**Spray cell with six-axis arm and tilting turntable**

**Who needs it and why**
- Coating shops spray round and flat parts by hand or on separate machines that must be aligned on site.
- They want one unit, a six-axis arm and a tilting turntable on a common skid, that is set down and connected.

**Workpiece and table**
- Parts up to 1.1 m across and 300 kg, balanced on the spin axis. Centre of gravity up to 200 mm above the plate, inertia up to 20 kg m².
- Plate no higher than 950 mm when level, for loading.
- Clamping by M12 T-bolts in 14 mm slots to DIN 650.
- Endless spin at 300 rpm, reached and stopped within 6 s.
- Tilt from level to at least 45° toward the arm, at 10°/s. The table must hold its tilt if power fails.

**Spray gun and arm**
- Gun and bracket: 10 kg, centre of gravity up to 150 mm in front of the tool flange and 100 mm off its axis.
- Tool flange to ISO 9409-1-50-4-M6.
- With the plate level, the flange faces straight down anywhere from rim to centre, 150 to 700 mm above the plate.
- Each of the three main axes reaches 150°/s, the first two wrist axes 360°/s and the last 450°/s, moved singly.

**Site**
- Floor space with the arm parked: 4.0 × 1.6 m.
- Moved in one piece; at most 2000 kg.
- M16 floor anchors.
- The control cabinet stands apart, is supplied separately and runs on 400 V three-phase. Its cables arrive at the arm's end of the skid and must not lie across the deck.
- Indoors, in abrasive metal and ceramic dust.

**Volume**
- 20 cells a year.

The designer's answer:

**What the loads come to**

The table sets the heavy cases. At full tilt a 300 kg part pulls the plate over, and at 300 rpm its inertia has to be stopped. The arm carries only 10 kg, but far out and fast, so its own mass matters more than the gun's. Dust rules out open gears and unsealed bearings.

**How high to hang the table**

The plate is 1250 mm across, which leaves a rim round a 1.1 m part. Tilting to 90° would need an axis about 795 mm above the floor, or the rim would strike the 190 mm high cross rail between table and arm on its way down. The plate's face lies 210 mm above the axis, so it would then stand at about 1005 mm and break the loading limit. I put the axis at 615 mm and the face at 825 mm, and accept less tilt. The rim would touch the deck at 56°, so the range ends at 52°, with 35 mm of air. A switch trips one degree past either end. At 2.5° past, a horn on the cradle meets a post on the cheek, with 13 mm still left under the rim.

**Tilting without trusting a brake**

A gearmotor on a trunnion would be compact, but only its brake would hold the part. A screw jack under the cradle holds by friction: a Tr36×6 thread climbs at atan(6/(π·33)) = 3.3°, below the friction angle of about 6° at a coefficient of 0.1.

The jack's lever about the tilt axis grows from 70 mm at level to 138 mm at 52°. A 5 N m motor through a 1:1 belt and a 12:1 worm gives 5·12·2π/0.006 = 63 kN, or about 16 kN at an assumed efficiency of one quarter. That is 1100 N m at level and about 2200 N m at 52°.

- At level, the spin drive and cradle hang behind the axis by roughly 270 N m.
- At 52°, the part needs 300·9.81·0.41·sin 52° = 950 N m, and the plate about 170 N m.

At 3000 rpm the screw moves 25 mm/s. On the longest lever that is 10.4°/s, the slowest point.

A bare screw would feed grit to the nut that a tilted part hangs on. The stroke is only 99 mm, or 105 mm at the stop, so with the plate level no more than 65 mm of thread need stand out of the gearbox toward the cradle. An 85 mm tube covers it, and the wiper in its end always runs on plain rod. A closed tube takes the screw's tail.

The thread's teeth are 3 mm thick at mid-height. The nut is changed at 1 mm of play, read every three months with a dial gauge between rod and tube. The gauge is zeroed with the plate bare and level, where the 270 N m behind the axis pulls the screw outward. It is read with 80 kg set on the rim nearest the arm, 0.55 m from the axis: 80·9.81·0.55 = 430 N m pushes the screw back through its play.

**Spinning and stopping 300 kg**

The faceplate is 35 mm aluminium, about 112 kg and 22 kg m². With the part that makes 42 kg m², and a peak of 300 N m stops it in 42·31.4/300 = 4.4 s. In steel the plate alone would have 64 kg m², and the stop would take 8.8 s.

A gearmotor in line under the spindle would hang down to about 240 mm above the floor, where the beam that ties the cheeks rises to 305 mm. So it hangs beside the cradle and drives by a toothed belt. A 5:1 head and 2:1 pulleys turn 12 N m at 3000 rpm into 120 N m, less losses, at 300 rpm. The spindle runs in two taper roller bearings, 32014 above and 32012 below.

**Keeping weight off the elbow**

An elbow motor at the elbow would load the shoulder with itself and its gears. I put it at the shoulder instead, where it turns a 130 mm crank. A rod parallel to the 855 mm lower arm moves the forearm. The shoulder motor then carries the upper arm only as a weight at the elbow. With the lower arm level, and estimated masses of 50 kg for the upper arm and 35 kg for the lower, that is (60·0.855 + 35·0.43)·9.81 = 650 N m, against 830 N m rated.

The wrist motors get the same treatment. They lie side by side above the elbow and drive the forearm tube and two shafts inside it. Three in the wrist would add about 8.6 kg beside a 10 kg payload. The price is that the wrist axes turn one another, which the controller must correct.

**One gear train, three times**

Waist, shoulder and elbow share one train: 151/11 × 98/12 = 112.1. An 8 N m servo gives about 830 N m after losses, and 3000 rpm gives 160°/s. Sharing brings motor pinion, countershaft and its wheel to 60 a year each.

Backlash would otherwise depend on castings and hardening. Each countershaft therefore lies in two eccentric bushes with 0.1 mm of throw, turned from outside the closed case.

The roll has 48:1, and bend and flange have 73.5:1. At 6000 rpm the slower two reach 490°/s. The gun loads the bend axis with 98 N·0.255 m = 25 N m, against 55 N m rated.

**Reaching rim and centre**

The waist stands 1402 mm from the spin axis, with the shoulder 100 mm forward of it. With the elbow opened to its −60° limit, the wrist centre is 1598 mm from the shoulder. Over the plate's centre it can rise √(1598² − 1302²) = 926 mm, which puts the flange 841 mm above the plate. At the near rim and 150 mm height the elbow folds to +48°, within its +65°.

**A skid that keeps both machines aligned**

Two separate frames would need aligning on every site. One welded frame of 180 × 120 × 5 tube does not. The arm's weight and 2.9 kN m of peak motor torque stress the long rails by about 12 MPa. The table's bearers lie level with the undersides of the feet, so its load goes straight to the floor. The rails are deep for stiffness and for cables: 80 mm ways let the cabinet's cables run below the deck.

Slings round the rails would chafe on the plate, whose rim overhangs them by 15 mm. The cell therefore hangs from four lugs of 15 mm plate, welded to the outsides of the long rails near their ends. It is lifted with the plate bare and level and the arm at its zero marks. The hook hangs 3 m above the lugs' holes and about 1.45 m from the table's end, over the estimated centre of gravity. Legs of 3.36 m at the table's end and 3.67 m at the arm's then clear the rim by 90 mm and the elbow by 180 mm. A first lift of 50 mm shows whether a leg needs shortening.

The table's end carries 59% of 1740 kg, or 10.1 kN. If one leg took all of that it would pull 11.3 kN, which is 20 MPa in the 570 mm² beside the lug's hole. Even with the whole weight at mid-span, 1740·9.81·3.4/4 = 14.5 kN m, the two rails would see about 50 MPa.

**Making twenty a year**

No die or pattern plate for thousands pays here.

- Arm base, neck, turret, gear covers and wrist fork are sand-cast iron. Lower arm, elbow housing and gear case are sand-cast A356, where mass counts. Machined faces carry 3 mm of stock.
- Skid, table stand and cradle are S235, sawn or cut from plate, then mostly welded. Paired pin holes are reamed in line after welding.
- Spur gears are 16MnCr5, hobbed and case-hardened, with their seats ground. The teeth stay as hardened.
- Shafts without teeth are turned from 42CrMo4, other round pieces mostly from C45.

Motors, jack, mitre gears, bearings, belts and seals are bought.

**Cables through a turning waist**

The harness crosses the waist as a flat two-turn spiral on an acetal floor in the base. It winds and unwinds over ±180° like a clock spring, then rises through a sleeve in the hollow post. The arm ends at two sockets on its rear. The table has five sockets in a gasketed box, no two alike.

**Assembly and service**

The skid is welded first. Table and arm are built apart, each is bolted down through M16 screws, and the tread plates close the deck. A wrist motor comes off after the connection box, with the gear case shut. Main motors slide off their pinions' hexagons. Both belts tension in slots.

**Check against the brief**

- Part size and clamping: met; 1250 mm plate, six 14 mm slots.
- Plate height: met, 825 mm.
- Spin: 300 rpm met, with no speed in reserve. Start and stop take 4.4 s for plate and part alone, and nearer 5 s with the drive's own inertia, so within 6 s; the cabinet must absorb the braking energy.
- Tilt: met, 52° and at least 10.4°/s. Holding without power rests on screw friction and the motor's brake; to be tested under vibration. With no friction at all, the 1120 N m at 52° would turn the motor with 1120/0.138·0.006/(2π·12) = 0.65 N m. The brake's torque isn't specified yet and must exceed that.
- Gun load and flange: met; 25 N m on roll and bend against 55 N m rated, 10 N m on the last axis against 25 N m, and four M6 on a 50 mm circle.
- Reach: met along the radius that points to the arm, where the spin brings every point of the plate. The far rim is out of reach.
- Axis speeds: met singly, 160°/s and at least 490°/s. Several axes at full speed together can exceed a motor's speed.
- Floor space: met, 3.54 × 1.40 m over the feet.
- Mass: about 1740 kg estimated; to be weighed.
- Moved in one piece: met, on four lugs, with the legs clear of plate and arm.
- Anchors, supply and cable entry: met; six 18.5 mm holes for M16, 400 V motors, and 80 mm ways below the deck from the arm's end.
- Dust: gears and rolling bearings lie behind seals or covers, and the jack's thread runs inside tubes. Its wear is to be tested. A tilted part hangs on that thread, so its nut is changed at 1 mm of play. The protection class of motors and sockets isn't fixed yet; their orders must state it.

Weak spots that stay open:

- The harness bends tightly near one end of the waist's travel and needs a life test. Before that, its smallest radius must be worked out; if the cables don't allow it, the spiral must change.
- The shoulder pinion's flanks see an estimated 2100 MPa at peak torque, where case-hardened steel endures about 1500 MPa. Either a pitting life worked out from the spray cycle allows this, or the controller must cut the 2000 N m peak to about 1000 N m.
- The shoulder gears and the elbow pins slide into their bearings by hand, because no press tool reaches behind them. Their journals should be checked for fretting at overhaul. Whether the preload keeps the rings from creeping is still to be calculated before release.

design.py (build123d, millimetres) builds the pieces and their assembly, and ends with product, the parts list, where each made piece names the folder of its shop programs. Its other words: bodies: what moves as one, the first standing still; joins: how the copies of a body hold; joints: a tree, each at 0 in the pose drawn; after: joints that move first; stops: copies that meet at the end of a range; loops: pins that close a linkage; couples: gears, screws, belts and cables; followers: pushed along until they touch; order: each copy with the way it comes from, and how far; show: about six seconds of the product at work; pushed: stays until it is moved on; carries: the load of its use; yearly: how many are made in a year; spec: the ratings, loads, sizes and flows of such a product; drives: what moves each axis; tools: tool points with their payload; unit: two parts of one bought reducer or screw; harnesses: wires and cables with their ends, holds and runs, cut to length; tolerances: datums, sizes and fits that matter, by piece. Part 1 of 6:

FILE: design.py
"""Spray cell: a six-axis parallel-link arm and a tilting turntable on one welded skid."""
import math
from contextlib import contextmanager
from functools import cache

from build123d import *


# ---------------------------------------------------------------- directions and patterns
STANDS = (Align.CENTER, Align.CENTER, Align.MIN)
HANGS = (Align.CENTER, Align.CENTER, Align.MAX)
CUT = Mode.SUBTRACT
UP, DOWN = Rot(0, 0, 0), Rot(180, 0, 0)
FAR, NEAR = Rot(-90, 0, 0), Rot(90, 0, 0)
REAR, FRONT = Rot(0, 90, 0), Rot(0, -90, 0)
SIDES = (-1, 1)


def polar(radius, angle):
    return radius * math.cos(math.radians(angle)), radius * math.sin(math.radians(angle))


def side(s, y, x=0, z=0):
    """A place on the near (-1) or far (1) side, y from the middle, looking outward."""
    return Pos(x, s * y, z) * (FAR if s > 0 else NEAR)


def upright(s, y, x=0, z=0):
    """Like side, with the place's own y axis pointing up on both sides."""
    return Pos(x, s * y, z) * Rot(0, 0, 90 + 90 * s) * NEAR


def circle_of(centre, diameter, count, start=0):
    return [centre * Pos(*polar(diameter / 2, start + 360 * k / count)) for k in range(count)]


def within(frame, places, lift=0):
    """The places as seen from outside the frame, each raised by lift along its own axis."""
    return [frame * place * Pos(0, 0, lift) for place in places]


def aimed(place, target):
    """The place, turned about its own axis until its x axis points to the target."""
    x, y, _ = (place.inverse() * target).position
    return place * Rot(0, 0, math.degrees(math.atan2(y, x)))


def grip(diameter):
    """The interference of a bearing's ring: about that of m5 on a journal, or N7 in a housing."""
    return 0.01 if diameter < 45 else 0.02 if diameter < 80 else 0.03


def included_angle(a, b, opposite):
    return math.degrees(math.acos((a * a + b * b - opposite * opposite) / (2 * a * b)))


# ---------------------------------------------------------------- standard parts
PITCH = {3: 0.5, 4: 0.7, 5: 0.8, 6: 1, 8: 1.25, 10: 1.5, 12: 1.75, 16: 2}
CLEARANCE = {3: 3.4, 4: 4.5, 5: 5.5, 6: 6.6, 8: 9, 10: 11, 12: 13, 16: 18.5}
CAP_HEAD = {3: 5.5, 4: 7, 5: 8.5, 6: 10, 8: 13, 10: 16, 12: 18, 16: 24}
CLINCH_HOLE = {3: 4.2, 5: 6.4}
CAP_KEY = {3: 2.5, 4: 3, 5: 4, 6: 5, 8: 6, 10: 8, 12: 10, 16: 14}
BEARINGS = {  # bore, outside, width, as sold
    "RB12025": (120, 180, 25, "crossed roller bearing RB12025, preloaded"),
    "7914": (70, 100, 16, "angular contact bearing 7914"),
    "61818": (90, 115, 13, "ball bearing 61818-2RS"),
    "32004": (20, 42, 15, "taper roller bearing 32004"),
    "NJ203": (17, 40, 12, "cylindrical roller bearing NJ203"),
    "32005": (25, 47, 15, "taper roller bearing 32005"),
    "BS2205": (25, 52, 23, "sealed spherical roller bearing BS2-2205-2RS"),
    "7912": (60, 85, 13, "angular contact bearing 7912, sealed"),
    "61814": (70, 90, 10, "ball bearing 61814-2RS"),
    "6805": (25, 37, 7, "BEARING 6805"),
    "32904": (20, 37, 12, "taper roller bearing 32904"),
    "6000": (10, 26, 8, "BEARING 6000"),
    "7808": (40, 52, 7, "angular contact bearing 7808, of a pair matched back to back"),
    "22209": (45, 85, 23, "spherical roller bearing 22209"),
    "32014": (70, 110, 25, "taper roller bearing 32014"),
    "32012": (60, 95, 23, "taper roller bearing 32012"),
}
# The preloaded and the thin bearings bear little interference (on the journal, in the housing); shoulders and clamps hold their rings
LIGHT_FITS = {"RB12025": (-0.01, -0.01), "61818": (0.01, -0.01), "61814": (-0.01, 0.01)}
# The load stands still on the outer rings of a countershaft, so its bushes slide over them (H7)
SLIDING_FITS = dict.fromkeys(("32004", "NJ203"), (0.01, -0.01))
# No anvil reaches behind these inner rings, so shoulder gear and elbow pin slide into them by hand.
# The preload holds each inner ring against its shoulder; the outer rings are pressed
SLIDING_JOURNALS = {size: (-0.01, grip(BEARINGS[size][1])) for size in ("7914", "32005")}
FITS = {size: (LIGHT_FITS | SLIDING_FITS | SLIDING_JOURNALS).get(size, (grip(bore), grip(outside))) for size, (bore, outside, *_) in BEARINGS.items()}
SEATS = {size: (bore + FITS[size][0], outside - FITS[size][1], *rest) for size, (bore, outside, *rest) in BEARINGS.items()}
NEEDLES, NOSE_NEEDLES, PINION_NEEDLES, CUP_BASE = (12, 16, 10), (10, 14, 12), (18, 24, 12), 1  # drawn cups BK1210, BK1012 and HK1812
SEALS = {"waist": (130, 160, 12), "sleeve": (60, 75, 8), "shoulder": (70, 90, 7), "elbow": (32, 47, 7), "roll": (70, 85, 8), "bend": (70, 78, 5),
         "flange": (45, 52, 4), "spindle": (80, 115, 10), "trunnion": (45, 72, 8)}
SHIM, TRUNNION_SHIM = 0.5, 1.5  # nominal: each is picked at assembly, to set the preload or play of its bearings
SHIMS = {"waist": (120.1, 138, SHIM), "counter": (35, 41.8, SHIM), "shoulder": (90, 99.8, SHIM), "elbow": (25.1, 31.5, SHIM),
         "roll": (60.1, 67, SHIM), "wrist": (20.1, 25, SHIM), "holder": (58.1, 71, SHIM), "mitre": (16.5, 24, SHIM), "shaft": (13, 19, SHIM), "tube": (24.1, 29, SHIM),
         "wheel": (17.1, 27, SHIM), "flange": (40.1, 44, SHIM), "trunnion": (17, 42, TRUNNION_SHIM)}
CORD, GROOVE_WIDTH, RADIAL_GROOVE, GROOVE_DEPTH = 2, 3, 2.6, 1.5  # O-rings are squeezed by a quarter
GASKET, GASKET_SET = 1, 0.8  # a flat gasket, free and squeezed
FRICTION_WASHER, CLAMP_GAP = 0.2, 0.2  # the gap lets a screwed ring or washer bear on what it clamps
RING_GROOVE, RING_GROOVE_WIDTH, RING_COLLAR = 23.9, 1.3, 3  # groove to DIN 471 - 25
BELT_TRAVEL = 7  # each way, to put a belt on and tension it
LOCKNUTS = {"KM5": (25, 38, 7, 1.5), "KM12": (60, 80, 11, 2)}  # thread, outside, width, pitch
LEAD_IN = 0.5  # chamfer of seats and shaft ends
EDGE_BREAK = 0.4  # chamfer on the faceplate's rim; also milled round the rod and the large plates, which are drawn square
DOWEL_FLOAT = 0.5  # each way: of two dowels, the second meets a slot that points to the first
SLIP = 0.04  # comes off a spigot or pin that is pushed in by hand
WIDE_SLIP = 0.12  # the same, for large spigots in milled bores
PRESS, PIN_PRESS = 0.02, 0.04  # added to a pressed hexagon, and to a pressed pin or bush
SNUG = 0.02  # comes off a bush that is turned in its bore, and off a hexagon that slides
PLUG, PLUG_PITCH = 12, 1.5  # the thread of the oil and grease plugs
MARK_D, MARK_DEPTH = 3, 1  # a pair of these drilled marks lines up at the zero of each of the arm's axes
BUFFER_D, BUFFER_HEIGHT, ELBOW_BUFFERS = 30, 14, (10, 20)
DRAFT = 1
STOCK = 3  # on the machined faces of castings

# ---------------------------------------------------------------- skid
SKID_LENGTH, SKID_WIDTH = 3540, 1220
RAIL_WIDTH, RAIL_HEIGHT, RAIL_WALL, RAIL_CORNER = 120, 180, 5, 8
FOOT_WIDTH, FOOT_REACH, FOOT_THICKNESS = 200, 90, 10
FOOT_X = (100, 1700, 3440)
LUG_X, LUG_THICKNESS, LUG_HOLE = (70, SKID_LENGTH - 70), 15, (30, 22)  # the hole's height above the rail, and its diameter
CROSS_RAIL_X = (1205, 2065, 2595)
BAY_WIDTH = SKID_WIDTH - 2 * RAIL_WIDTH
DECK_Z = FOOT_THICKNESS + RAIL_HEIGHT
BEARER_X, BEARER_WIDTH, BEARER_THICKNESS = (220, 680, 1030), 100, 20
BEARER_BOLT_Y = (-200, 330)
ROBOT_PLATE_X, ROBOT_PLATE_LENGTH, ROBOT_PLATE_WIDTH, ROBOT_PLATE_THICKNESS = 2330, 660, 960, 20
TREAD_X, TREAD_LENGTH, TREAD_WIDTH, TREAD_THICKNESS = (1630, 3035), 738, 966, 5
TREAD_PITCH = 56
LEDGER_LEG, LEDGER_DEPTH, LEDGER_WALL = 50, 75, 6
LEDGER_X, TREAD_SCREW_Y = (-320, 0, 320), 464  # three ledgers cross the bay under each tread plate
CABLE_WAY_D, CABLE_WAY_Y = 80, 200  # the cabinet's cables pass the rear rail and the cross rails, under the deck

# ---------------------------------------------------------------- arm: axes
WAIST_X = 2280
SHOULDER_FORWARD, SHOULDER_HEIGHT = 100, 615
LOWER_ARM, ELBOW_OFFSET, FOREARM, FLANGE_REACH = 855, 135, 755, 85
CRANK = 130
ARM = Pos(WAIST_X, 0, DECK_Z + ROBOT_PLATE_THICKNESS)
TO_SHOULDER = Pos(-SHOULDER_FORWARD, 0, SHOULDER_HEIGHT)
SHOULDER = ARM * TO_SHOULDER
ELBOW = SHOULDER * Pos(0, 0, LOWER_ARM)
TO_ROLL = Pos(0, 0, ELBOW_OFFSET) * REAR  # z runs back along the forearm, x points down
ROLL = ELBOW * TO_ROLL
WRIST = ELBOW * Pos(-FOREARM, 0, ELBOW_OFFSET)

# ---------------------------------------------------------------- arm: gears (module, teeth, shift, pressure angle)
BULL, BULL_PINION = (2.5, 98, -0.3, 25), (2.5, 12, 0.3, 25)
WHEEL, MOTOR_PINION = (1.25, 151, -0.45, 20), (1.25, 11, 0.4, 20)
WRIST_WHEEL, WRIST_PINION = (1.25, 60, -0.3, 20), (1.25, 15, 0.3, 20)
CHEEK_WHEEL, CHEEK_PINION = (1.25, 75, 0, 20), (1.25, 49, 0, 20)
# The flanks of the spur gears run as hardened. The quench grows the wheels into about half of their backlash.
BACKLASH, MITRE_BACKLASH = 0.04, 0.02  # in modules, off each gear's teeth, so twice this in a mesh
BEND_MITRES, CROSS_MITRES, HAND_MITRES = (2, 28, 9, 57.5), (2, 21, 10, 44), (2.5, 19, 11, 49.5)  # module, teeth, face and outside of each lapped pair
# Each countershaft lies in two eccentric bushes, whose flanges are outside the shut case and bear a mark on the side of the throw.
# Both are turned toward the bull gear by the same number of holes, until 0.03 of backlash is left at its tightest tooth, and screwed fast.
BUSHES = {"32004": (20, SHIM), "NJ203": (30, 0)}  # length under the flange, and the shim in the seat, by the bearing in each
BUSH_D, BUSH_THROW, BUSH_FLANGE_D, BUSH_FLANGE, BUSH_FACE_D, BUSH_THREAD = 48, 0.1, 68, 4, 70, 13.5
BUSH_HOLES = circle_of(UP, 58, 16)
BUSH_SCREWS, COVER_BUSH_SCREWS = BUSH_HOLES[::8], BUSH_HOLES[4::8]
OUTPUT_CENTRES = BULL[0] * (BULL[1] + BULL_PINION[1]) / 2
INPUT_CENTRES = WHEEL[0] * (WHEEL[1] + MOTOR_PINION[1]) / 2
WRIST_CENTRES = WRIST_WHEEL[0] * (WRIST_WHEEL[1] + WRIST_PINION[1]) / 2
CROSS_X = CHEEK_WHEEL[0] * (CHEEK_WHEEL[1] + CHEEK_PINION[1]) / 2
BULL_FACE, PINION_END, WHEEL_FACE, WHEEL_END = (2, 44), 45, (46, 62), 58  # along the countershaft
BULL_HUB_END, WAIST_GEAR_FACE = 64, (6, 43)
COUNTER_HEX, SMALL_HEX, WRIST_HEX, TUBE_HEX = 21, 11, 14, 21
# A main motor's pinion runs between two needle bearings of its own. From the end of the motor's shaft:
PINION_BEARING, PINION_JOURNAL, MOTOR_PINION_FACE, NOSE_BEARING = 6, 18, (26, 53), 54
PINION_HOLE, PINION_WAY = 30, 20
TANG = 20  # length of a pinion's hexagon, which slides in its motor's shaft

# ---------------------------------------------------------------- arm: motors
MOTOR_FLANGE, MOTOR_BODY, MOTOR_LENGTH, MOTOR_LUG = 100, 88, 175, 12
MOTOR_PILOT, MOTOR_PCD, MOTOR_SHAFT = 80, 115, 30
MOTOR_BORE = MOTOR_PILOT + 0.3  # a motor centres itself on its pinion before its screws are tightened
MOTOR_SOCKETS = [((62, -14, 135), 26), ((56, 17, 135), 16)]  # mouth and diameter: power and brake, resolver
WRIST_MOTOR_D, WRIST_MOTOR_PILOT, WRIST_MOTOR_LUG = 60, 40, 10
WRIST_MOTOR_SCREWS = [Pos(*polar(36, a)) for a in (75, 105, 255, 285)]  # in two ears, which lie in the windows of the elbow housing
WRIST_MOTOR_ANGLE = {"roll": 180, "bend": -60, "flange": 60}
WRIST_MOTOR_AT = {axis: Pos(*polar(WRIST_CENTRES, a)) * Rot(0, 0, a) for axis, a in WRIST_MOTOR_ANGLE.items()}
WAIST_MOTOR_R, WAIST_MOTOR_ANGLE = 229, 36
SIDE_MOTOR_R, SIDE_MOTOR_ANGLE = 162, -40
WAIST_MOTOR = polar(WAIST_MOTOR_R, WAIST_MOTOR_ANGLE)
WAIST_COUNTER = polar(OUTPUT_CENTRES, WAIST_MOTOR_ANGLE - included_angle(WAIST_MOTOR_R, OUTPUT_CENTRES, INPUT_CENTRES))
SIDE_MOTOR = polar(SIDE_MOTOR_R, SIDE_MOTOR_ANGLE)
SIDE_COUNTER = polar(OUTPUT_CENTRES, SIDE_MOTOR_ANGLE - included_angle(SIDE_MOTOR_R, OUTPUT_CENTRES, INPUT_CENTRES))
WAIST_BUSH, SIDE_BUSH = ((x + y * BUSH_THROW / OUTPUT_CENTRES, y - x * BUSH_THROW / OUTPUT_CENTRES) for x, y in (WAIST_COUNTER, SIDE_COUNTER))

# ---------------------------------------------------------------- arm: base and waist, from the base's underside
BASE_FRONT, BASE_REAR, BASE_HALF, BASE_RIM, BASE_TOP, BASE_BOSS = -290, 340, 245, 48, 175, 196
BASE_CEILING, BASE_HUB, BASE_HUB_FACE = 159, 160, 124
BASE_BOLTS = [Pos(-200, 0, 22), Pos(100, -268, 22), Pos(100, 268, 22)]
ROBOT_PLATE_BOLTS = [Pos(WAIST_X - ROBOT_PLATE_X + bolt.position.X, bolt.position.Y) for bolt in BASE_BOLTS]
BASE_WASHER, BASE_DOWELS = 4, [Pos(136, s * 242) for s in SIDES]
BASE_DOWEL_HOLE, TURRET_DOWEL_HOLE = (12, 13), (8, 11)  # size and depth
# A lug on the neck meets a lever on the base, which swings onto a buffer ring a little past 180 degrees either way
LUG_REACH, LUG_WIDTH, LEVER_LENGTH, LEVER_HUB, LEVER_TIP, LEVER_SWING, STOP_LEVER = 152, 30, 134, 20, 10, 14, 19
STOP_SCREW_D, STOP_SCREW_LENGTH, STOP_SCREW_THREAD, STOP_RING_D, STOP_FACE = 20, 20.2, 22, 36, 46
STOP_SCREWS = [Pos(275, 0, BASE_BOSS), Pos(185, -54, BASE_BOSS), Pos(185, 54, BASE_BOSS)]  # the lever's pivot, then the rings
SOCKET_WALL = Pos(330, 0, 108) * REAR
SOCKET_PLATE_SCREWS = [Pos(x, y) for x in (-40, 40) for y in (-88, 88)]
POWER_SOCKET_AT, SIGNAL_SOCKET_AT = Pos(0, -30), Pos(0, 42)
ARM_EARTH, EARTH_COLLAR, RING_TERMINAL, EARTH_WASHER = ARM * SOCKET_WALL * Pos(30, 55) * DOWN, 6, 0.8, 1.4
PANEL_PLAY = 0.5
SOCKETS = {  # thread in the panel, as sold. No two take the same plug
    "Power": (50, "panel socket, 37 pins, 630 V 13 A, M50 thread"),
    "Round": (25, "signal panel socket M23, 12 pins, M25 thread"),
    "Spin power": (25, "power panel socket M23, 6 pins, 630 V 28 A, M25 thread"),
    "Spin resolver": (16, "panel socket M12, 8 pins, screened, M16 thread"),
    "Switch": (16, "panel socket M16, 7 pins, M16 thread"),
    "Tilt power": (20, "power panel socket M17, 7 pins, 630 V 14 A, M20 thread"),
    "Tilt resolver": (16, "panel socket M12, 12 pins, screened, M16 thread"),
}
SHEET = 3  # socket plate, lid and hood
BOARD_LENGTH, BOARD_WIDTH, BOARD_THICKNESS, STANDOFF = 140, 80, 1.6, 8
TRAY_AT = Pos(222, 22, 150) * DOWN  # the board hangs under a tray that draws out with the socket plate
BOARD_AT = TRAY_AT * Pos(0, 0, STANDOFF)
BOARD_SCREWS, BOARD_HOLE = [Pos(x, y) for x in (-64, 0, 64) for y in (-34, 34)], 3.2
CELL_HOLDER_AT, CELL_HOLDER_HOLES, CELL_HOLDER_HOLE = (-60, -19), (10.4, 27.4), 3.2  # as the holder is sold
BASE_BRACKET_AT = Pos(110, -150, 150) * Rot(0, 0, 180) * DOWN
# The harness crosses the waist as a flat spiral on the base's floor, from a bracket that turns with the cable sleeve to the one in the base
FLOOR_TOP, FLOOR_THICKNESS = 11, 5
FLOOR_SCREWS = [Pos(x, s * 207, FLOOR_TOP) * DOWN for x in (-80, 240) for s in SIDES]
SLEEVE_END, SLEEVE_TAIL, SLEEVE_WAY, HARNESS_ARM = 122, 56, 36, 8
SLEEVE_SCREWS = circle_of(Pos(0, 0, SLEEVE_END) * DOWN, (SLEEVE_TAIL + SLEEVE_WAY) / 2, 4, 45)
ARM_BRACKET_AT = Pos(0, -48, SLEEVE_END - HARNESS_ARM) * DOWN
SPIRAL_TURNS, SPIRAL_START, SPIRAL_PITCH = 2, 60, 30
POST_BORE, POST_SPIGOT, POST_PCD, POST_STEP, POST_TOP = 64, 76, 98, 114, 258
POST_BOLTS = circle_of(UP, POST_PCD, 8)  # the first place takes a dowel
WAIST_GEAR_BOLTS, WAIST_GEAR_SUNK = circle_of(UP, POST_PCD, 8, 22.5), 12.5
WAIST_BEARING_Z = 225
WAIST_BEARING_TOP = WAIST_BEARING_Z + BEARINGS["RB12025"][2]
CLAMP_RING_D, CLAMP_RING_THICKNESS = 216, 7
CLAMP_RING_SCREWS = circle_of(Pos(0, 0, WAIST_BEARING_TOP), 196, 24)
NECK_R, NECK_BOTTOM, NECK_PLATE, NECK_TOP = 124, 200, 248, 262
PLINTH_CEILING, PLINTH_TOP, WAIST_MOTOR_Z = 323, 345, 385
WAIST_TRAIN_Z, NOSE_POST_D, NOSE_POST_SPIGOT = 258, 30, 20
WAIST_PINION = Pos(*WAIST_MOTOR, WAIST_MOTOR_Z - MOTOR_SHAFT) * DOWN
PLINTH = [(-95, -89, 60), (110, -109, 40), (*WAIST_COUNTER, 122), (*WAIST_MOTOR, 76), (-95, 89, 60)]
NECK_SCREWS = [Pos(x, y) for x, y in ((-120, -115), (-143, -35), (-143, 35), (-120, 115), (-10, 153), (100, 176), (243, 153), (226, -3), (125, -122), (40, -139), (-50, -137))]
WAIST_ROOM = [(0, 0, 131), (*WAIST_COUNTER, 100), (*WAIST_MOTOR, 40)]
NECK_CORD = [(x, y, radius + 3.5) for x, y, radius in WAIST_ROOM]
NECK_DOWELS = [Pos(186, 196), Pos(-85, -130)]
NECK_SEATS, NECK_SEAT_D = [Pos(0, 0, NECK_PLATE + 2) * screw * DOWN for screw in NECK_SCREWS], 15  # spot faces under the screws' heads
TURRET_BRACKET_AT = Pos(0, -37, PLINTH_TOP) * Rot(0, 0, 180)
PLINTH_CLIPS = {"waist": Pos(140, -18, PLINTH_TOP), "shoulder": Pos(125, -70, PLINTH_TOP), "elbow": Pos(72, 45, PLINTH_TOP)}
BRACKET_HEIGHT, BRACKET_FOOT, BRACKET_WIDTH, BRACKET_WALL = 100, 40, 30, 4
BRACKET_SCREWS = [Pos(0, 14), Pos(0, 30)]
DECK_SCREWS = [*within(TURRET_BRACKET_AT, BRACKET_SCREWS), PLINTH_CLIPS["waist"], PLINTH_CLIPS["elbow"]]  # over the gear room, set in sealant
GROMMET_Z, GROMMET_HEIGHT, SLEEVE_BORE, SLEEVE_SEAT = 325, 20, 52, 62

# ---------------------------------------------------------------- arm: shoulder, from its axis
CHEEK_R, CHEEK_CROWN, CHEEK_INNER, CHEEK_FLOOR, CHEEK_OUTER, CHEEK_FACE = 154, 157, 90, 112, 148, 160
GEAR_ROOM_R, COUNTER_ROOM, TRAIN_Y = 129, 51, 177
SUMP, WHEEL_LIFT = (102, 140), 6.5  # lifted by this much, a countershaft with its wheel on it passes over the shoulder's bearing
# The faces under the flanges of the bushes, for the waist (0) and the two sides
INNER_PADS = {0: aimed(Pos(*WAIST_BUSH, WAIST_TRAIN_Z + WHEEL_END + BUSHES["NJ203"][0]), Pos(*WAIST_COUNTER)),
              **{s: TO_SHOULDER * aimed(side(s, TRAIN_Y - WHEEL_END - BUSHES["NJ203"][0], *SIDE_BUSH) * DOWN, side(s, 0, *SIDE_COUNTER)) for s in SIDES}}
OUTER_PADS = {0: aimed(Pos(*WAIST_BUSH, WAIST_TRAIN_Z - BUSHES["32004"][0]) * DOWN, Pos(*WAIST_COUNTER)),
              **{s: TO_SHOULDER * aimed(side(s, TRAIN_Y + BUSHES["32004"][0], *SIDE_BUSH), side(s, 0, *SIDE_COUNTER)) for s in SIDES}}
COVER_TOP, COVER_MOTOR_Y, COVER_RIB, COVER_CROWN, COVER_SCREW_Y, MOTOR_PAD = 186, 196, 200, 212, 173, 138
SIDE_PINIONS = {s: TO_SHOULDER * side(s, COVER_MOTOR_Y - MOTOR_SHAFT, *SIDE_MOTOR) * DOWN for s in SIDES}
COVER = [(0, 0, CHEEK_R), (*SIDE_COUNTER, 43), (*SIDE_MOTOR, 78), (204, -104, 22)]
COVER_CORD = [(0, 0, GEAR_ROOM_R + 4), (*SIDE_COUNTER, COUNTER_ROOM / 2 + 4), (*SIDE_MOTOR, PINION_HOLE / 2 + 5)]
COVER_SCREWS = [*(polar(141.5, a) for a in range(0, 233, 29)), (208, -104), (68, -160)]
COVER_DOWELS, PUNCH_HOLE = [polar(141.5, 14), polar(141.5, 218)], 6  # a hole behind each dowel takes the punch
TOOLING_HOLES = COVER_SCREWS[3:6:2]  # these go right through, to hold the turret on the mill
JACKING_HOLES = [polar(143, 43), polar(143, 189)]  # two M8 screws press a cover off
LIFTING_EYE, LIFTING_EYE_D = (162, 72), 13
HUB_BOLTS = circle_of(UP, 46, 6)  # the first place takes a dowel
HUB_FACE, HUB_SEAT, INSERT_D, INSERT_LENGTH = 86, 82, 16, 22  # steel inserts take the screws in the aluminium hub
WEB_TOP = 462
BUFFER_Y, REAR_STOP, BUFFER_LUG = 74, 103, 26  # the buffers lie beside the crank, under the lower arm's side walls
BUFFERS = [Pos(-185, s * BUFFER_Y, WEB_TOP) for s in SIDES]
REAR_BUFFERS = [TO_SHOULDER * Rot(0, REAR_STOP, 0) * Pos(87 + BUFFER_HEIGHT, s * BUFFER_Y, 190) * FRONT for s in SIDES]
WAIST_FILLER, WAIST_DRAIN = Pos(175, 30, PLINTH_TOP), Pos(175, 30, NECK_PLATE) * DOWN
SIDE_FILLERS = [TO_SHOULDER * Pos(-25, s * 126, CHEEK_CROWN) for s in SIDES]
SIDE_DRAINS = [side(s, CHEEK_OUTER, 90, 372) for s in SIDES]
ARM_HALF_DEPTH, ARM_HALF_WIDTH, ARM_WALL = 91, 85, 14
ARM_KNEE, ARM_CREASE, ARM_BACK = 665, 612, 10
EAR_R, EAR_INNER, EAR_FACE, EAR_PAD, TAIL_PAD = 42, 56, 77, 70, 46
ELBOW_PIN_SCREWS = circle_of(UP, 50, 4, 45)
ROD_THICKNESS, ROD_EYE, ROD_WAIST = 30, 33, 17
ROD_Y, ROD_SHOULDER, CIRCLIP, CIRCLIP_GROOVE = -5, 2.5, 0.8, (53.8, 1)  # each bearing lies between a shoulder and a light circlip of flat wire for a 52 bore
ROD_BEARING_Y = ROD_Y + ROD_SHOULDER
ROD_BEARING_END = ROD_BEARING_Y + BEARINGS["BS2205"][2]
ELBOW_PADS = [Pos(ARM_BACK, ROD_Y + ROD_THICKNESS / 2, z) * REAR for z in (172, 720)]  # the rod lands on their buffers one degree past either end
ARM_HOSE_HOLES = [side(1, ARM_HALF_WIDTH, -35, z) for z in (300, 340, 520, 560)]  # for the clamps of the gun's hoses
CRANK_INNER, CRANK_OUTER, CRANK_COLLAR, CRANK_SHOULDER = 27, 54, 97, 71
ROD_PIN_D, ROD_PIN_HEAD, ROD_BORE = 32, 36, 46
TAIL_PIN_D, TAIL_PIN_END, TAIL_SLEEVE_FLOOR = 24, -36, -43  # the rod's upper pin is held in both lugs of the tail
ELBOW_BEARING_Y = CRANK_OUTER - SEALS["elbow"][2]
HARNESS_Y, CLIP_Z = -30, (260, 450, 640)
CLIP_OFFSET, CLIP_FOOT = 20, 3
TRUNK_BUNDLE, WRIST_BUNDLE, MOTOR_BUNDLE, SERVO_CABLE, SWITCH_BUNDLE = 14, 10, 7, 13, 9

# ---------------------------------------------------------------- arm: elbow and forearm, from the elbow axis
CASE_NOSE, ROLL_BEARING, CASE_FLOOR, CASE_FACE, CASE_R = -252, -243, -205, -130, 85
BOX_FRONT, BOX_WALL, BOX_WIDTH, BOX_TOP = 102, 4, 166, 226
CASE_ROOM_R, CARRIER_D, CARRIER_TOP = 62, 118, CASE_FLOOR + 1 + NEEDLES[2]  # the carrier holds the noses of the three pinions
CARRIER_SCREWS = circle_of(UP, 101, 3)
CARRIER_DOWELS, PLATE_DOWELS = circle_of(UP, 101, 2, 30), circle_of(UP, 140, 3)[1:]  # these, and not their rims, locate carrier and motor plate
CASE_PLUGS = [Pos(-CASE_R, 0, -158) * FRONT, Pos(128, 0, -158) * REAR]  # filler and drain
CASE_HOSE_HOLES = [side(1, BOX_WIDTH / 2, 45, z) for z in (-148, -176)]  # for a clamp of the gun's hoses
CASE_OUTLINE = [(0, 0, CASE_R), (86, 0, 42)]
MOTOR_PLATE_D, MOTOR_PLATE_THICKNESS = 158, 12
CASE_DOWEL_HOLE = (6, 9)  # size and depth
CASE_SCREWS = [Pos(*polar(70, a + da)) for a in (0, 120, 240) for da in (-12, 12)]
CHIN_SCREWS = [Pos(108, y) for y in (-14, 14)]
WALL_BACK, BEAM_INNER, BEAM_TOP, TAIL_X = -114, 32, 72, 154
WALL_PAD, WALL_SEAT_D = 1.5, 13  # milled pads under the screws' heads
WALL_SEATS = within(TO_ROLL, CASE_SCREWS + CHIN_SCREWS, WALL_BACK + WALL_PAD)
BOX_SCREWS = [Pos(128, s * 68, 52) * DOWN for s in SIDES]
LID_SCREWS = [Pos(x, y) for x in (-78, 53) for y in (-72, 72)]
BOX_INLET, BOX_INLET_D = Pos(46, 0), 23
WRIST_SOCKETS = [Pos(x, 0, BOX_FRONT + BOX_WALL) for x in (12, -12)]  # of each motor: power and brake, resolver
TIE_BAR, TIE_BAR_D = Pos(22, -12, 44) * Rot(0, 30, 0), 14  # a bar with a finger, to which the harness is tied
WRIST_WHEEL_Z = {"roll": -192, "bend": -175, "flange": -159.5}
WRIST_WHEEL_FACE, FLANGE_WHEEL_HUB = 14, 3.2
BEND_TUBE_D, BEND_TUBE_BORE, INNER_SHAFT_D = 28, 16, 15
ROLL_SCREWS = circle_of(UP, 48, 6)
TUBE_ROOT_D, TUBE_RING_D, TUBE_NECK_D, TUBE_COLLAR_D, TUBE_RING_Z, TUBE_BORE = 83, 70, 62, 82, -505, 32

# ---------------------------------------------------------------- arm: wrist, from its centre
FORK_R, FORK_ROOT_R, FORK_COLLAR_R, FORK_BACK = 58, 46, 44, 141
FORK_INNER, FORK_FLOOR, FORK_FACE = 33.5, 49, 69
WRIST_COVER, WRIST_COVER_RIM, CROWN_CHAMFER = 12, 3, 6
FORK_OUTLINE = [(0, 0, FORK_R), (CROSS_X, 0, FORK_ROOT_R)]
# Along each of the three cross shafts: mitre, collar, two taper roller bearings back to back, shim, and a spur gear cupped over them
MITRE_FRONT, MITRE_BACK, CROSS_COLLAR, HOLDER_END, CROSS_SHOULDER, CROSS_END = 16, 32, 34, 62.5, 63, 71
CHEEK_TEETH, CROSS_HEX, HOLDER_NOSE, END_WASHER = (56, 67), 17, 44, 1.5
TUBE_MITRE, SHAFT_MITRE = (26, 36.5), (12, 24)  # from where to where the mitres of the forearm's shafts lie behind their apex
BEND_STOP, THROAT_PAD_R = 121.5, 49  # the throat is milled from two sides; the tilting body lands flat on either floor
THROAT_FLOORS = [Rot(0, -90 + s * (BEND_STOP - 90), 0) for s in SIDES]
SPIGOT_D, SPIGOT_END = 64, CROSS_X + TUBE_MITRE[1] + SHIM
FORK_SCREW_ANGLES = (30, -30, 150, 210)
FORK_SCREWS = [Pos(FORK_BACK - 10, 0, 0) * Rot(a, 0, 0) * Pos(0, 0, FORK_COLLAR_R) for a in FORK_SCREW_ANGLES]
WRIST_COVER_SCREWS = [Pos(*polar(53, a)) for a in (80, 145, 215, 280)] + [Pos(CROSS_X, 0) * Pos(*polar(41, a)) for a in (-50, 50)]
HOLDER_D, HOLDER_FLANGE, HAND_BORE, BEND_GEAR_PILOT = 58, 52.5, 50, 30
HOLDER_SCREWS = circle_of(UP, 64.5, 4, 45)
TRUNNION_SCREWS, BEND_GEAR_SCREWS = ([Pos(*polar(radius, s * a)) for s in SIDES for a in (45, 90, 135)] for radius in (28.5, 27.5))
HAND_HALF, NOSE_R, NOSE_ROOT, NOSE_END = 32.5, 32, 36, 60
NOSE_SEAT = NOSE_END - 2 * BEARINGS["7808"][2]
NOSE_FACE, NOSE_RING = NOSE_END - CLAMP_GAP, 7
FLANGE_SEAT, FLANGE_FLOOR = 67, FLANGE_REACH - 11  # the flange lies on the shaft's end, with its screws below the tool's pilot
FLANGE_BOLTS = circle_of(UP, 22, 6)  # the first place takes a dowel
NOSE_SCREWS = circle_of(UP, 58, 6, 15)
# The gear case and the wrist are filled with semi-fluid grease
FORK_PLUGS = [Pos(CROSS_X, 0, 0) * Rot(0, 90 + s * 81, 0) * Pos(0, 0, FORK_ROOT_R + 1) for s in SIDES]
COVER_PLUG, HAND_PLUG = Pos(CROSS_X / 2, 0, WRIST_COVER), Pos(0, 8, HAND_HALF)
O_RINGS = {"Motor": MOTOR_PILOT, "Post": POST_STEP, "Plate": MOTOR_PLATE_D - 2 * GROOVE_DEPTH, "Pilot": WRIST_MOTOR_PILOT,
           "Box": WRIST_MOTOR_D - 9, "Spigot": SPIGOT_D - 2 * GROOVE_DEPTH, "Bush": BUSH_D - 2 * GROOVE_DEPTH}  # their bores

# ---------------------------------------------------------------- turntable, from the tilt axis
TABLE_X, TILT_Z = 878, 615
TABLE = Pos(TABLE_X, 0, TILT_Z)
BED_FROM, BED_TO, BED_THICKNESS, BED_WASHER = 150, 1060, 20, 3
BED_TOP = BEARER_THICKNESS + BED_THICKNESS
STAND_R, STAND_INNER, STAND_OUTER = 145, 430, 470
STAND_SCREW_X, STAND_SCREW_Z = 114, (84, 170, 256)
WEB_THICKNESS, CROSS_BEAM_TOP = 25, 295
CAP_D, CAP_THICKNESS, CAP_SCREWS = 125, 10, circle_of(UP, 104, 4)
TRUNNION_SEAT, TRUNNION_STUB = 441, 43  # the bearings align themselves to the bolted cheeks
RATING_PLATE_Z, RATING_RIVETS = -175, [Pos(x, y) for x in (-55, 55) for y in (-34, 34)]
CRADLE_THICKNESS, CRADLE_HALF, CRADLE_END = 50, 400, 25
CRADLE_TOP = CRADLE_THICKNESS / 2
PLATE_D, PLATE_THICKNESS, PLATE_FACE, PLATE_BORE = 1250, 35, 210, 70
PLATE_UNDERSIDE = PLATE_FACE - PLATE_THICKNESS
SLOTS, SLOT_START = 6, 30
SLOT_THROAT, SLOT_WIDTH, SLOT_HEIGHT, SLOT_DEPTH = 14, 23, 9, 23  # DIN 650 - 14, for M12
PLATE_SCREWS, PLATE_SUNK, SPINDLE_FLANGE_D = circle_of(UP, 150, 6), 17, 180
HOUSING_D, HOUSING_SPIGOT, HOUSING_TOP, HOUSING_BOLTS = 180, 120, 80, circle_of(UP, 152, 6, 30)
DRIVE_X, DRIVE_END, DRIVE_WIDTH, DRIVE_DECK = -457, -605, 218, 15
DRIVE_TOP = HOUSING_TOP + DRIVE_DECK
GEARMOTOR_PILOT, GEARMOTOR_SCREWS = 80, circle_of(UP, 130, 4, 45)
DECK_BORE = 128
GEARMOTOR_SOCKETS = [((83, -14, -270), 26), ((83, 20, -270), 16)]
SPIN_BELT_Z, SPIN_BELT_WIDTH, SPINDLE_PULLEY, SPIN_PULLEY = 110, 50, 202.4, 100.5  # HTD 8M, 80 and 40 teeth
GEARMOTOR_FLANGE, TENSION_BLOCK, TENSION_SCREW = 116, (24, 40, 20), 50  # a screw in a block under the deck pushes the gearmotor out along its slots
TENSION_TIP = Pos(DRIVE_X + GEARMOTOR_FLANGE / 2, 0, HOUSING_TOP - TENSION_BLOCK[0] / 2) * REAR
BELT_COVER_SCREWS = [side(s, DRIVE_WIDTH / 2, x, HOUSING_TOP + DRIVE_DECK / 2) for s in SIDES for x in (-560, -140)]
BELT_COVER_END, BELT_COVER_TOP, THIN_SHEET, CORNER_RELIEF = (DRIVE_END - 3, 112), 168, 2, 8
SPINDLE_PULLEY_BORE, SPINDLE_KEY = 85, Pos(33.5, 0, SPIN_BELT_Z + SPIN_BELT_WIDTH / 2 - 1) * REAR
KEYS = {18: (6, 6, 2.8), 25: (8, 7, 3.3), SPINDLE_PULLEY_BORE: (22, 14, 5.4)}  # DIN 6885: width, height, and depth in the hub, by the shaft
HOOD_FROM, HOOD_HALF, HOOD_BOTTOM, HOOD_FLANGE = -590, 78, -310, 20
DOOR_R, DOOR_Z, DOOR_THICKNESS = 128, -72, 12
HOOD_WINDOW = 170
DOOR_SCREWS = [Pos(x, y) for x in (-104, 104) for y in (-90, -215)]
SWITCH_X, SWITCH_TIP, SWITCH_SHELF, SWITCH_Y = 14, -85, -118, 415  # set to about 2 mm from the cam
SWITCH_BRACKET = (120, 25, 40, 4)  # an angle: length, legs, wall
SWITCH_SCREWS = [Pos(x, STAND_INNER, SWITCH_SHELF - 28) * NEAR for x in (-45, 45)]
# The faceplate would meet the deck at 56 degrees. Beyond either end of the tilt a switch trips first, then both horns meet their posts.
TILT_RANGE, TILT_TRIP, TILT_OVERRUN = 52, 1, 2.5
CRADLE_END_R, CAM_R = 62, 84
SWITCH_RELEASE = 4.5  # a switch lets go when the cam's edge is this far past its axis
SWITCH_ANGLE = math.degrees(math.asin((SWITCH_X - SWITCH_RELEASE) / CAM_R))
CAM_ANGLES = (-90 - SWITCH_ANGLE - TILT_TRIP, -90 + SWITCH_ANGLE + TILT_RANGE + TILT_TRIP)  # within the range it holds both switches on
HORN_R, HORN_WIDTH, HORN_ANGLE, STOP_POST_D, STOP_SPIGOT, STOP_SEAT = 110, 50, 90 + TILT_RANGE / 2, 50, 36, 12
STOP_POST_ANGLE = TILT_RANGE / 2 + TILT_OVERRUN + math.degrees(math.asin((HORN_WIDTH + STOP_POST_D) / 2 / HORN_R))
STOP_POSTS = [Pos(*polar(HORN_R, 90 + s * STOP_POST_ANGLE), STAND_INNER) * DOWN for s in SIDES]  # on the inside of each cheek
SPINDLE_CAP, SPINDLE_CAP_SCREWS = 20, circle_of(UP, 108, 6)
UNDER_SPINDLE = Pos(0, 0, -CRADLE_TOP) * DOWN
CRADLE_CLIPS = [Pos(-110, 105, -CRADLE_TOP) * Rot(0, 0, 45) * DOWN, Pos(-60, 230, -CRADLE_TOP) * Rot(0, 0, 90) * DOWN]
BEAM_LID = 10
BEAM_CLIPS = [Pos(x, y, CROSS_BEAM_TOP + BEAM_LID - TILT_Z) * Rot(0, 0, 90) for x, y in ((-20, 190), (-70, 230))]
# The terminal box is a length of the rails' section that stands on the bed. Opposite each socket, a gland clamps its cable
TERMINAL_BOX, TERMINAL_HEIGHT, TERMINAL_RIM = Pos(630, 170, BED_TOP), 110, 14
TERMINAL_SCREWS = [Pos(k * (RAIL_HEIGHT + TERMINAL_RIM) / 2, s * (RAIL_WIDTH + TERMINAL_RIM) / 2) for k in (-1, 0, 1) for s in SIDES]
GLANDS = {20: (9.5, "brass EMC cable gland M20x1.5, long thread"), 12: (5, "brass EMC cable gland M12x1.5, long thread"),
          16: (8.6, "brass cable gland M16x1.5, long thread, with an insert for two cables")}  # what each clamps, as sold
GLAND_THREAD = 12
TABLE_EARTH = Pos(BED_TO - 25, CABLE_WAY_Y, BED_TOP)
TABLE_LEADS = {"Spin power": (55, 36, 20), "Spin resolver": (55, 80, 12), "Switch": (0, 62, 16), "Tilt power": (-55, 36, 20), "Tilt resolver": (-55, 80, 12)}  # x, z, gland
TABLE_GLANDS, TABLE_SOCKETS = ({kind: side(s, RAIL_WIDTH / 2, x, z) for kind, (x, z, _) in TABLE_LEADS.items()} for s in SIDES)

# ---------------------------------------------------------------- tilt jack, from its pivot
JACK_X, JACK_Y, JACK_Z = 290, -366, 545  # the pivot lies on the screw's axis, so that the screw takes thrust only
JACK = Pos(JACK_X, JACK_Y, JACK_Z)
SCREW_D, SCREW_TAIL = 36, -33
SCREW_COVER, TAIL_TUBE = (56, 48, 335), (44, 38, -160)  # outside, bore and end of the tubes that cover the thread on either side
LEVER_PIN = (125, JACK_Z - TILT_Z)
LEVER_AXIS = TABLE * Pos(LEVER_PIN[0], JACK_Y, LEVER_PIN[1]) * FAR
LEVER_GAP, LEVER_THICKNESS, PIN_D = 17, 12, 25
SUPPORT_INNER, SUPPORT_THICKNESS, SUPPORT_FOOT, SUPPORT_HEAD, SUPPORT_TOP = 62, 25, 98, 58, 30
SUPPORT_OUTER = SUPPORT_INNER + SUPPORT_THICKNESS
JACK_PIN_HEAD, JACK_PIN_PROUD = 31, 3
KEEPER_D, KEEPER_THICKNESS, KEEPER_Z = 52, 8, -33  # the bright disc laps the flat head of the pivot pin
YOKE_X, YOKE_THICKNESS, YOKE_WIDTH, YOKE_HEIGHT = 95, 20, 120, 228
YOKE_BUSH, YOKE_HOLE, WORM_HOLE, EYE_WIDTH = 28, 46, 23, 28
LEVER_RING = -LEVER_GAP - LEVER_THICKNESS - 2
JACK_SCREWS = [Pos(x, y) for x in (-98, 98) for y in (-25, 25)]
WORM = (180, -83)
JACK_WHEEL_AT = Pos(WORM[0], 0, 0) * REAR
BELT_ANGLE, BELT_CENTRES, TILT_PULLEY, TILT_BELT_WIDTH = -58, 170, 69, 15  # HTD 5M, 44 teeth
BELT_FRAME = side(-1, SUPPORT_INNER, *WORM) * Rot(0, 0, BELT_ANGLE)
BELT_PLATE, TILT_BELT_Z = 10, 21
WORM_SCREWS = [Pos(x, y) for x in (-12, 12) for y in (-44, 44)]  # beside the pulley, where a key reaches them with the belt on
GUARD_R, GUARD_TOP, GUARD_SEAM = 56, 48, 0.4
GUARD_SCREWS = [Pos(BELT_CENTRES + 38, y) for y in (-66, 66)]


# ================================================================ sketches and features
def hull(*circles):
    """The outline stretched round circles (x, y, radius), which are listed counter-clockwise."""
    pairs = list(zip(circles, circles[1:] + circles[:1]))
    normals = [math.degrees(math.atan2(b[1] - a[1], b[0] - a[0]) - math.acos((a[2] - b[2]) / math.dist(a[:2], b[:2]))) for a, b in pairs]

    def rim(c, angle):
        return Vector(c[:2]) + Vector(polar(c[2], angle))

    with BuildSketch() as sketch:
        with BuildLine():
            for k, (a, b) in enumerate(pairs):
                before, after = normals[k - 1], normals[k]
                ThreePointArc(rim(a, before), rim(a, before + (after - before) % 360 / 2), rim(a, after))
                Line(rim(a, after), rim(b, after))
        make_face()
    return upward(sketch.face())


def upward(face):
    return face if face.normal_at().Z > 0 else -face


def outline(*corners):
    """A polygon of corners (x, y) or (x, y, radius)."""
    with BuildSketch() as sketch:
        Polygon(*[c[:2] for c in corners], align=None)
        for x, y, radius in (c for c in corners if len(c) == 3):
            fillet(sketch.vertices().sort_by_distance((x, y, 0))[0], radius)
    return upward(sketch.face())


def oblong(x0, x1, half, r0, r1=None):
    """A rectangle about the x axis, with corner radius r0 at x0 and r1 at x1."""
    return outline((x0, -half, r0), (x1, -half, r1 or r0), (x1, half, r1 or r0), (x0, half, r0))


def disc(x, y, radius):
    return Pos(x, y) * Face(Wire.make_circle(radius))


def belt_slot(diameter):
    return hull((-BELT_TRAVEL, 0, diameter / 2), (BELT_TRAVEL, 0, diameter / 2))


def grown(circles, margin):
    return [(x, y, radius + margin) for x, y, radius in circles]


def hexagon(flats):
    return outline(*(polar(flats / math.sqrt(3), a) for a in range(0, 360, 60)))


def half_section(start, outside, inside=(), lead=LEAD_IN):
    """Half section of a turned piece, upward from z = start. A step is (diameter, z of its end), a cone (diameter, diameter, z).
    Square outer corners get the lead-in chamfer."""
    def flank(steps):
        points, z = [], start
        for step in steps:
            points += [(step[0] / 2, z), (step[-2] / 2, step[-1])]
            z = step[-1]
        return list(dict.fromkeys(points))

    points = [Vector(p) for p in flank(outside) + flank(inside or [(0, outside[-1][-1])])[::-1]]
    on_axis = [p for p in points if p.X == 0]
    corners = []
    for k, p in enumerate(points):
        a, b = p - points[k - 1], points[(k + 1) % len(points)] - p
        if lead and p not in on_axis and a.cross(b).Z > 0 and abs(a.dot(b)) < 1e-6 and min(a.length, b.length) > 2.5 * lead:
            corners += [p - a.normalized() * lead, p + b.normalized() * lead]
        else:
            corners.append(p)
    return Plane.XZ * Face(Wire.make_polygon(corners))


def tip_diameter(gear):
    module, count, shift, _ = gear
    return module * (count + 2 + 2 * shift)

@cache
def tooth_spaces(gear):
    """What the hob takes from a blank: involute flanks, with a tooth on the x axis."""
    module, count, shift, degrees = gear
    pressure, arcs = math.radians(degrees), 3 if count < 20 else 1
    base, tip = module * count / 2 * math.cos(pressure), tip_diameter(gear) / 2 + 0.05
    root = tip_diameter(gear) / 2 - 2.25 * module
    foot = max(base, root)

    def half_tooth(r):
        roll = math.acos(min(1, base / r))
        return math.degrees((math.pi / 2 + 2 * shift * math.tan(pressure) - BACKLASH) / count + math.tan(pressure) - pressure - math.tan(roll) + roll)

    edges, first, last = [], math.sqrt(foot ** 2 - base ** 2), math.sqrt(tip ** 2 - base ** 2)
    radii = [math.hypot(base, first + (last - first) * k / (2 * arcs)) for k in range(2 * arcs + 1)]
    for a in (360 * k / count for k in range(count)):
        for s in SIDES:
            edges += [Edge.make_three_point_arc(*(polar(r, a + s * half_tooth(r)) for r in radii[2 * k:2 * k + 3])) for k in range(arcs)]
            if root < foot:
                edges.append(Edge.make_line(*(polar(r, a + s * half_tooth(foot)) for r in (root, foot))))
        edges.append(Edge.make_line(*(polar(tip, a + s * half_tooth(tip)) for s in SIDES)))
        edges.append(Edge.make_line(polar(root, a + half_tooth(foot)), polar(root, a + 360 / count - half_tooth(foot))))
    return Face(Wire.make_circle(tip + 1), [Wire(edges)])


def at_z(z, face):
    return Pos(0, 0, z) * face


def at_y(y, face):
    """A side view (x, z), laid at y. It extrudes toward the near side."""
    return Pos(0, y, 0) * NEAR * face


def both_sides(inner, outer, face):
    """A side view laid on both sides, so that extruding it by outer - inner fills the room between the two."""
    return [at_y(outer, face), at_y(-inner, face)]


def hob(gear, z0, z1):
    extrude(at_z(z0, tooth_spaces(gear)), z1 - z0, dir=(0, 0, 1), mode=CUT)


def broach(flats, z0, z1):
    extrude(at_z(z0, hexagon(flats)), z1 - z0, mode=CUT)


def mill_hexagon(flats, z0, z1):
    extrude(at_z(z0, Face(Wire.make_circle(flats), [hexagon(flats).outer_wire()])), z1 - z0, dir=(0, 0, 1), mode=CUT)


def drill(places, diameter, depth):
    with Locations(*places):
        Cylinder(diameter / 2, depth, align=HANGS, mode=CUT)


def tap(places, size, depth, drilled=None):
    """Metric threads, drilled three pitches deeper unless another depth is given."""
    drill(places, size - PITCH[size], drilled or depth + 3 * PITCH[size])
    drill(places, size, depth)


def dowel_holes(places, size, depth):
    """Reamed blind holes, with the drill's point."""
    drill(places, size, depth)
    with Locations(*within(UP, places, -depth)):
        Cone(0, size / 2, 0.3 * size, align=HANGS, mode=CUT)


def dowel_slot(pair, size):
    """The mouth of the slot for the second of two dowels."""
    first, second = pair
    return aimed(second, first) * hull(*((s * DOWEL_FLOAT, 0, (size + SNUG) / 2) for s in SIDES))


def hole_and_slot(pair, size, depth):
    """The hole locates the piece on one dowel, and the slot clocks it on the other."""
    dowel_holes(pair[:1], size, depth)
    extrude(dowel_slot(pair, size), -depth, mode=CUT)


def screw_holes(places, size, depth, sunk=0):
    drill(places, CLEARANCE[size], depth)
    if sunk:
        drill(places, CAP_HEAD[size] + 1.5, sunk)


def plug_holes(places, depth):
    """M12 x 1.5 for a plug, and drilled on to the gear room."""
    drill(places, PLUG - PLUG_PITCH, depth)
    drill(places, PLUG, 12)


def zero_marks(places):
    drill(places, MARK_D, MARK_DEPTH)


def seat(place, diameter, depth):
    """A bored seat with its lead-in."""
    with Locations(place):
        Cylinder(diameter / 2, depth, align=HANGS, mode=CUT)
        Cone(diameter / 2, diameter / 2 + LEAD_IN, LEAD_IN, align=HANGS, mode=CUT)


def cord_groove(circles, z):
    """The groove of an O-ring that is stretched round circles, upward from z."""
    inner, outer = (hull(*grown(circles, s * GROOVE_WIDTH / 2)) for s in SIDES)
    extrude(at_z(z, Face(outer.outer_wire(), [inner.outer_wire()])), GROOVE_DEPTH, dir=(0, 0, 1), mode=CUT)


def motor_seat(place):
    """Pilot bore, O-ring recess and threads of a main motor."""
    drill([place], MOTOR_PILOT + 2 * GROOVE_WIDTH, GROOVE_DEPTH)
    drill([place], MOTOR_BORE, 4.5)
    tap(circle_of(place, MOTOR_PCD, 4, 45), 8, 15, drilled=17)


def nose_seat(place):
    seat(place, NOSE_NEEDLES[1] - PRESS, NOSE_NEEDLES[2] + 1)


def bush_seat(pad, length):
    """The bore of an eccentric bush, and the face under its flange."""
    spot_face([pad], BUSH_FACE_D, STOCK + 2)
    seat(pad, BUSH_D, length)


def spot_face(places, diameter, height=2 * STOCK):
    with Locations(*places):
        Cylinder(diameter / 2, height, align=STANDS, mode=CUT)


def boss(places, diameter, height):
    with Locations(*places):
        Cylinder(diameter / 2, height, align=STANDS)


def end_edges(part, axis):
    """The edges of the two outermost faces along an axis."""
    faces = part.faces().sort_by(axis)
    return faces[0].edges() + faces[-1].edges()


# ================================================================ skid
def rail_section():
    with BuildSketch(Plane.YZ) as sketch:
        RectangleRounded(RAIL_WIDTH, RAIL_HEIGHT, RAIL_CORNER)
        RectangleRounded(RAIL_WIDTH - 2 * RAIL_WALL, RAIL_HEIGHT - 2 * RAIL_WALL, RAIL_CORNER - RAIL_WALL, mode=CUT)
    return sketch.sketch


def angle_section(wide, high, wall):
    return Plane.YZ * outline((0, 0), (wide, 0), (wide, wall), (wall, wall), (wall, high), (0, high))


def mitred_rail(length):
    long, short = length / 2 + RAIL_WIDTH / 2, length / 2 - 1.5 * RAIL_WIDTH
    with BuildPart() as rail:
        extrude(rail_section(), length / 2 + 1, both=True)
        extrude(outline((-long, -RAIL_WIDTH), (long, -RAIL_WIDTH), (short, RAIL_WIDTH), (-short, RAIL_WIDTH)), RAIL_HEIGHT, both=True, mode=Mode.INTERSECT)
        drill([Pos(300, 0, -RAIL_HEIGHT / 2) * DOWN], 9, RAIL_WALL)  # vent
    return rail.part


@cache
def make_long_rail():
    return mitred_rail(SKID_LENGTH)


@cache
def make_end_rail():
    return mitred_rail(SKID_WIDTH)


@cache
def make_rear_rail():
    with BuildPart() as rail:
        add(mitred_rail(SKID_WIDTH))
        drill([side(1, RAIL_WIDTH / 2, CABLE_WAY_Y)], CABLE_WAY_D, RAIL_WIDTH)
    return rail.part


@cache
def make_cross_rail():
    with BuildPart() as rail:
        extrude(rail_section(), BAY_WIDTH / 2, both=True)
        drill([side(1, RAIL_WIDTH / 2, CABLE_WAY_Y)], CABLE_WAY_D, RAIL_WIDTH)
    return rail.part


@cache
def make_foot_tab():
    with BuildPart() as tab:
        extrude(oblong(-RAIL_WIDTH, FOOT_REACH, FOOT_WIDTH / 2, 3), FOOT_THICKNESS)
        screw_holes([Pos(FOOT_REACH / 2, 0, FOOT_THICKNESS)], 16, FOOT_THICKNESS)  # floor anchor
    return tab.part


@cache
def make_lifting_lug():
    """Lies against a rail's outside, with the rail's top at y = 0."""
    height, diameter = LUG_HOLE
    with BuildPart() as lug:
        extrude(hull((0, height, 30), (-45, -130, 5), (45, -130, 5)), LUG_THICKNESS)
        drill([Pos(0, height, LUG_THICKNESS)], diameter, LUG_THICKNESS)  # for a shackle
    return lug.part


@cache
def make_bearer():
    with BuildPart() as bearer:
        Box(BEARER_WIDTH, BAY_WIDTH, BEARER_THICKNESS, align=STANDS)
        drill([Pos(0, y, BEARER_THICKNESS) for y in BEARER_BOLT_Y], 16, BEARER_THICKNESS)  # M16
    return bearer.part


@cache
def make_ledger():
    with BuildPart() as ledger:
        extrude(angle_section(LEDGER_LEG, LEDGER_DEPTH, LEDGER_WALL), BAY_WIDTH / 2, both=True)
        drill([Pos(s * TREAD_SCREW_Y, LEDGER_LEG / 2) * DOWN for s in SIDES], 6, LEDGER_WALL)  # M6
    return ledger.part


@cache
def make_robot_plate():
    with BuildPart() as plate:
        extrude(oblong(-ROBOT_PLATE_LENGTH / 2, ROBOT_PLATE_LENGTH / 2, ROBOT_PLATE_WIDTH / 2, 4), -ROBOT_PLATE_THICKNESS)
        drill(GridLocations(50, 890, 12, 2).locations, 12, ROBOT_PLATE_THICKNESS)  # M12, for hose posts and fixtures
        drill(ROBOT_PLATE_BOLTS, 16, ROBOT_PLATE_THICKNESS)  # M16
        dowel_holes(within(Pos(WAIST_X - ROBOT_PLATE_X, 0), BASE_DOWELS), *BASE_DOWEL_HOLE)
    return plate.part


def tread_outline(rear=False):
    """The rear plate has a notch behind the arm, where its cables come up"""
    x, y, near, far = TREAD_LENGTH / 2, TREAD_WIDTH / 2, CABLE_WAY_Y - CABLE_WAY_D / 2, CABLE_WAY_Y + CABLE_WAY_D / 2
    notch = [(-x, far, 4), (35 - x, far, 15), (35 - x, near, 15), (-x, near, 4)]
    return outline((-x, -y, 4), (x, -y, 4), (x, y, 4), (-x, y, 4), *notch * rear)


def tread_marks():
    """The lozenges of the chequer pattern, turned left and right in turn."""
    lozenge = outline((-20, 0), (0, -5), (20, 0), (0, 5))
    return [Pos((i - 5.5) * TREAD_PITCH, (j - 7.5) * TREAD_PITCH) * Rot(0, 0, 45 + 90 * (i + j)) * lozenge for i in range(12) for j in range(16)]


def tread_plate(rear):
    with BuildPart() as plate:
        extrude(tread_outline(rear), TREAD_THICKNESS)
        screw_holes([Pos(x, s * TREAD_SCREW_Y, TREAD_THICKNESS) for x in LEDGER_X for s in SIDES], 6, TREAD_THICKNESS)
        extrude([at_z(TREAD_THICKNESS, mark) for mark in tread_marks()], -0.25, mode=CUT)
    return plate.part


@cache
def make_tread_plate():
    return tread_plate(rear=False)


@cache
def make_rear_tread_plate():
    return tread_plate(rear=True)


# ================================================================ arm: base and waist
@cache
def base_skin():
    with BuildPart() as skin:
        extrude(at_z(-STOCK, oblong(BASE_FRONT, BASE_REAR, BASE_HALF, 215, 12)), BASE_RIM + STOCK, taper=2)
        fillet(skin.faces().sort_by(Axis.Z)[-1].edges(), 5)
        with BuildPart() as skirt:
            loft([at_z(BASE_RIM - 8, oblong(-226, 305, 234, 135, 20)), at_z(BASE_TOP, oblong(-190, 245, 195, 110, 20))])
            fillet(skirt.faces().sort_by(Axis.Z)[-1].edges(), 8)
        with BuildPart() as nose:
            with Locations((-140, 0, BASE_RIM - 8)):
                Cone(140, 92, BASE_TOP - BASE_RIM + 6, align=STANDS)
            fillet(nose.faces().sort_by(Axis.Z)[-1].edges(), 8)
        with BuildPart() as shoulders:
            extrude(at_z(BASE_RIM - 8, oblong(255, 324, 232, 10)), 78, taper=2)
            fillet(shoulders.faces().sort_by(Axis.Z)[-1].edges(), 5)
        extrude(SOCKET_WALL * oblong(-62, 70, 105, 10), -110)
        extrude(at_z(BASE_TOP - 5, disc(0, 0, 130)), BASE_BOSS + STOCK - BASE_TOP + 5, taper=3)
        with Locations(*within(UP, STOP_SCREWS, STOCK)):
            Cone(23, 20, 31, align=HANGS)
        for bolt in BASE_BOLTS[1:]:
            x, y, _ = bolt.position
            extrude(at_z(-STOCK, hull((x, y, 33), (x, 0.8 * y, 60))), 32 + STOCK, taper=3)
        with Locations(BASE_BOLTS[0]):
            Cone(29, 33, BASE_TOP, align=STANDS, mode=CUT)
    return skin.part
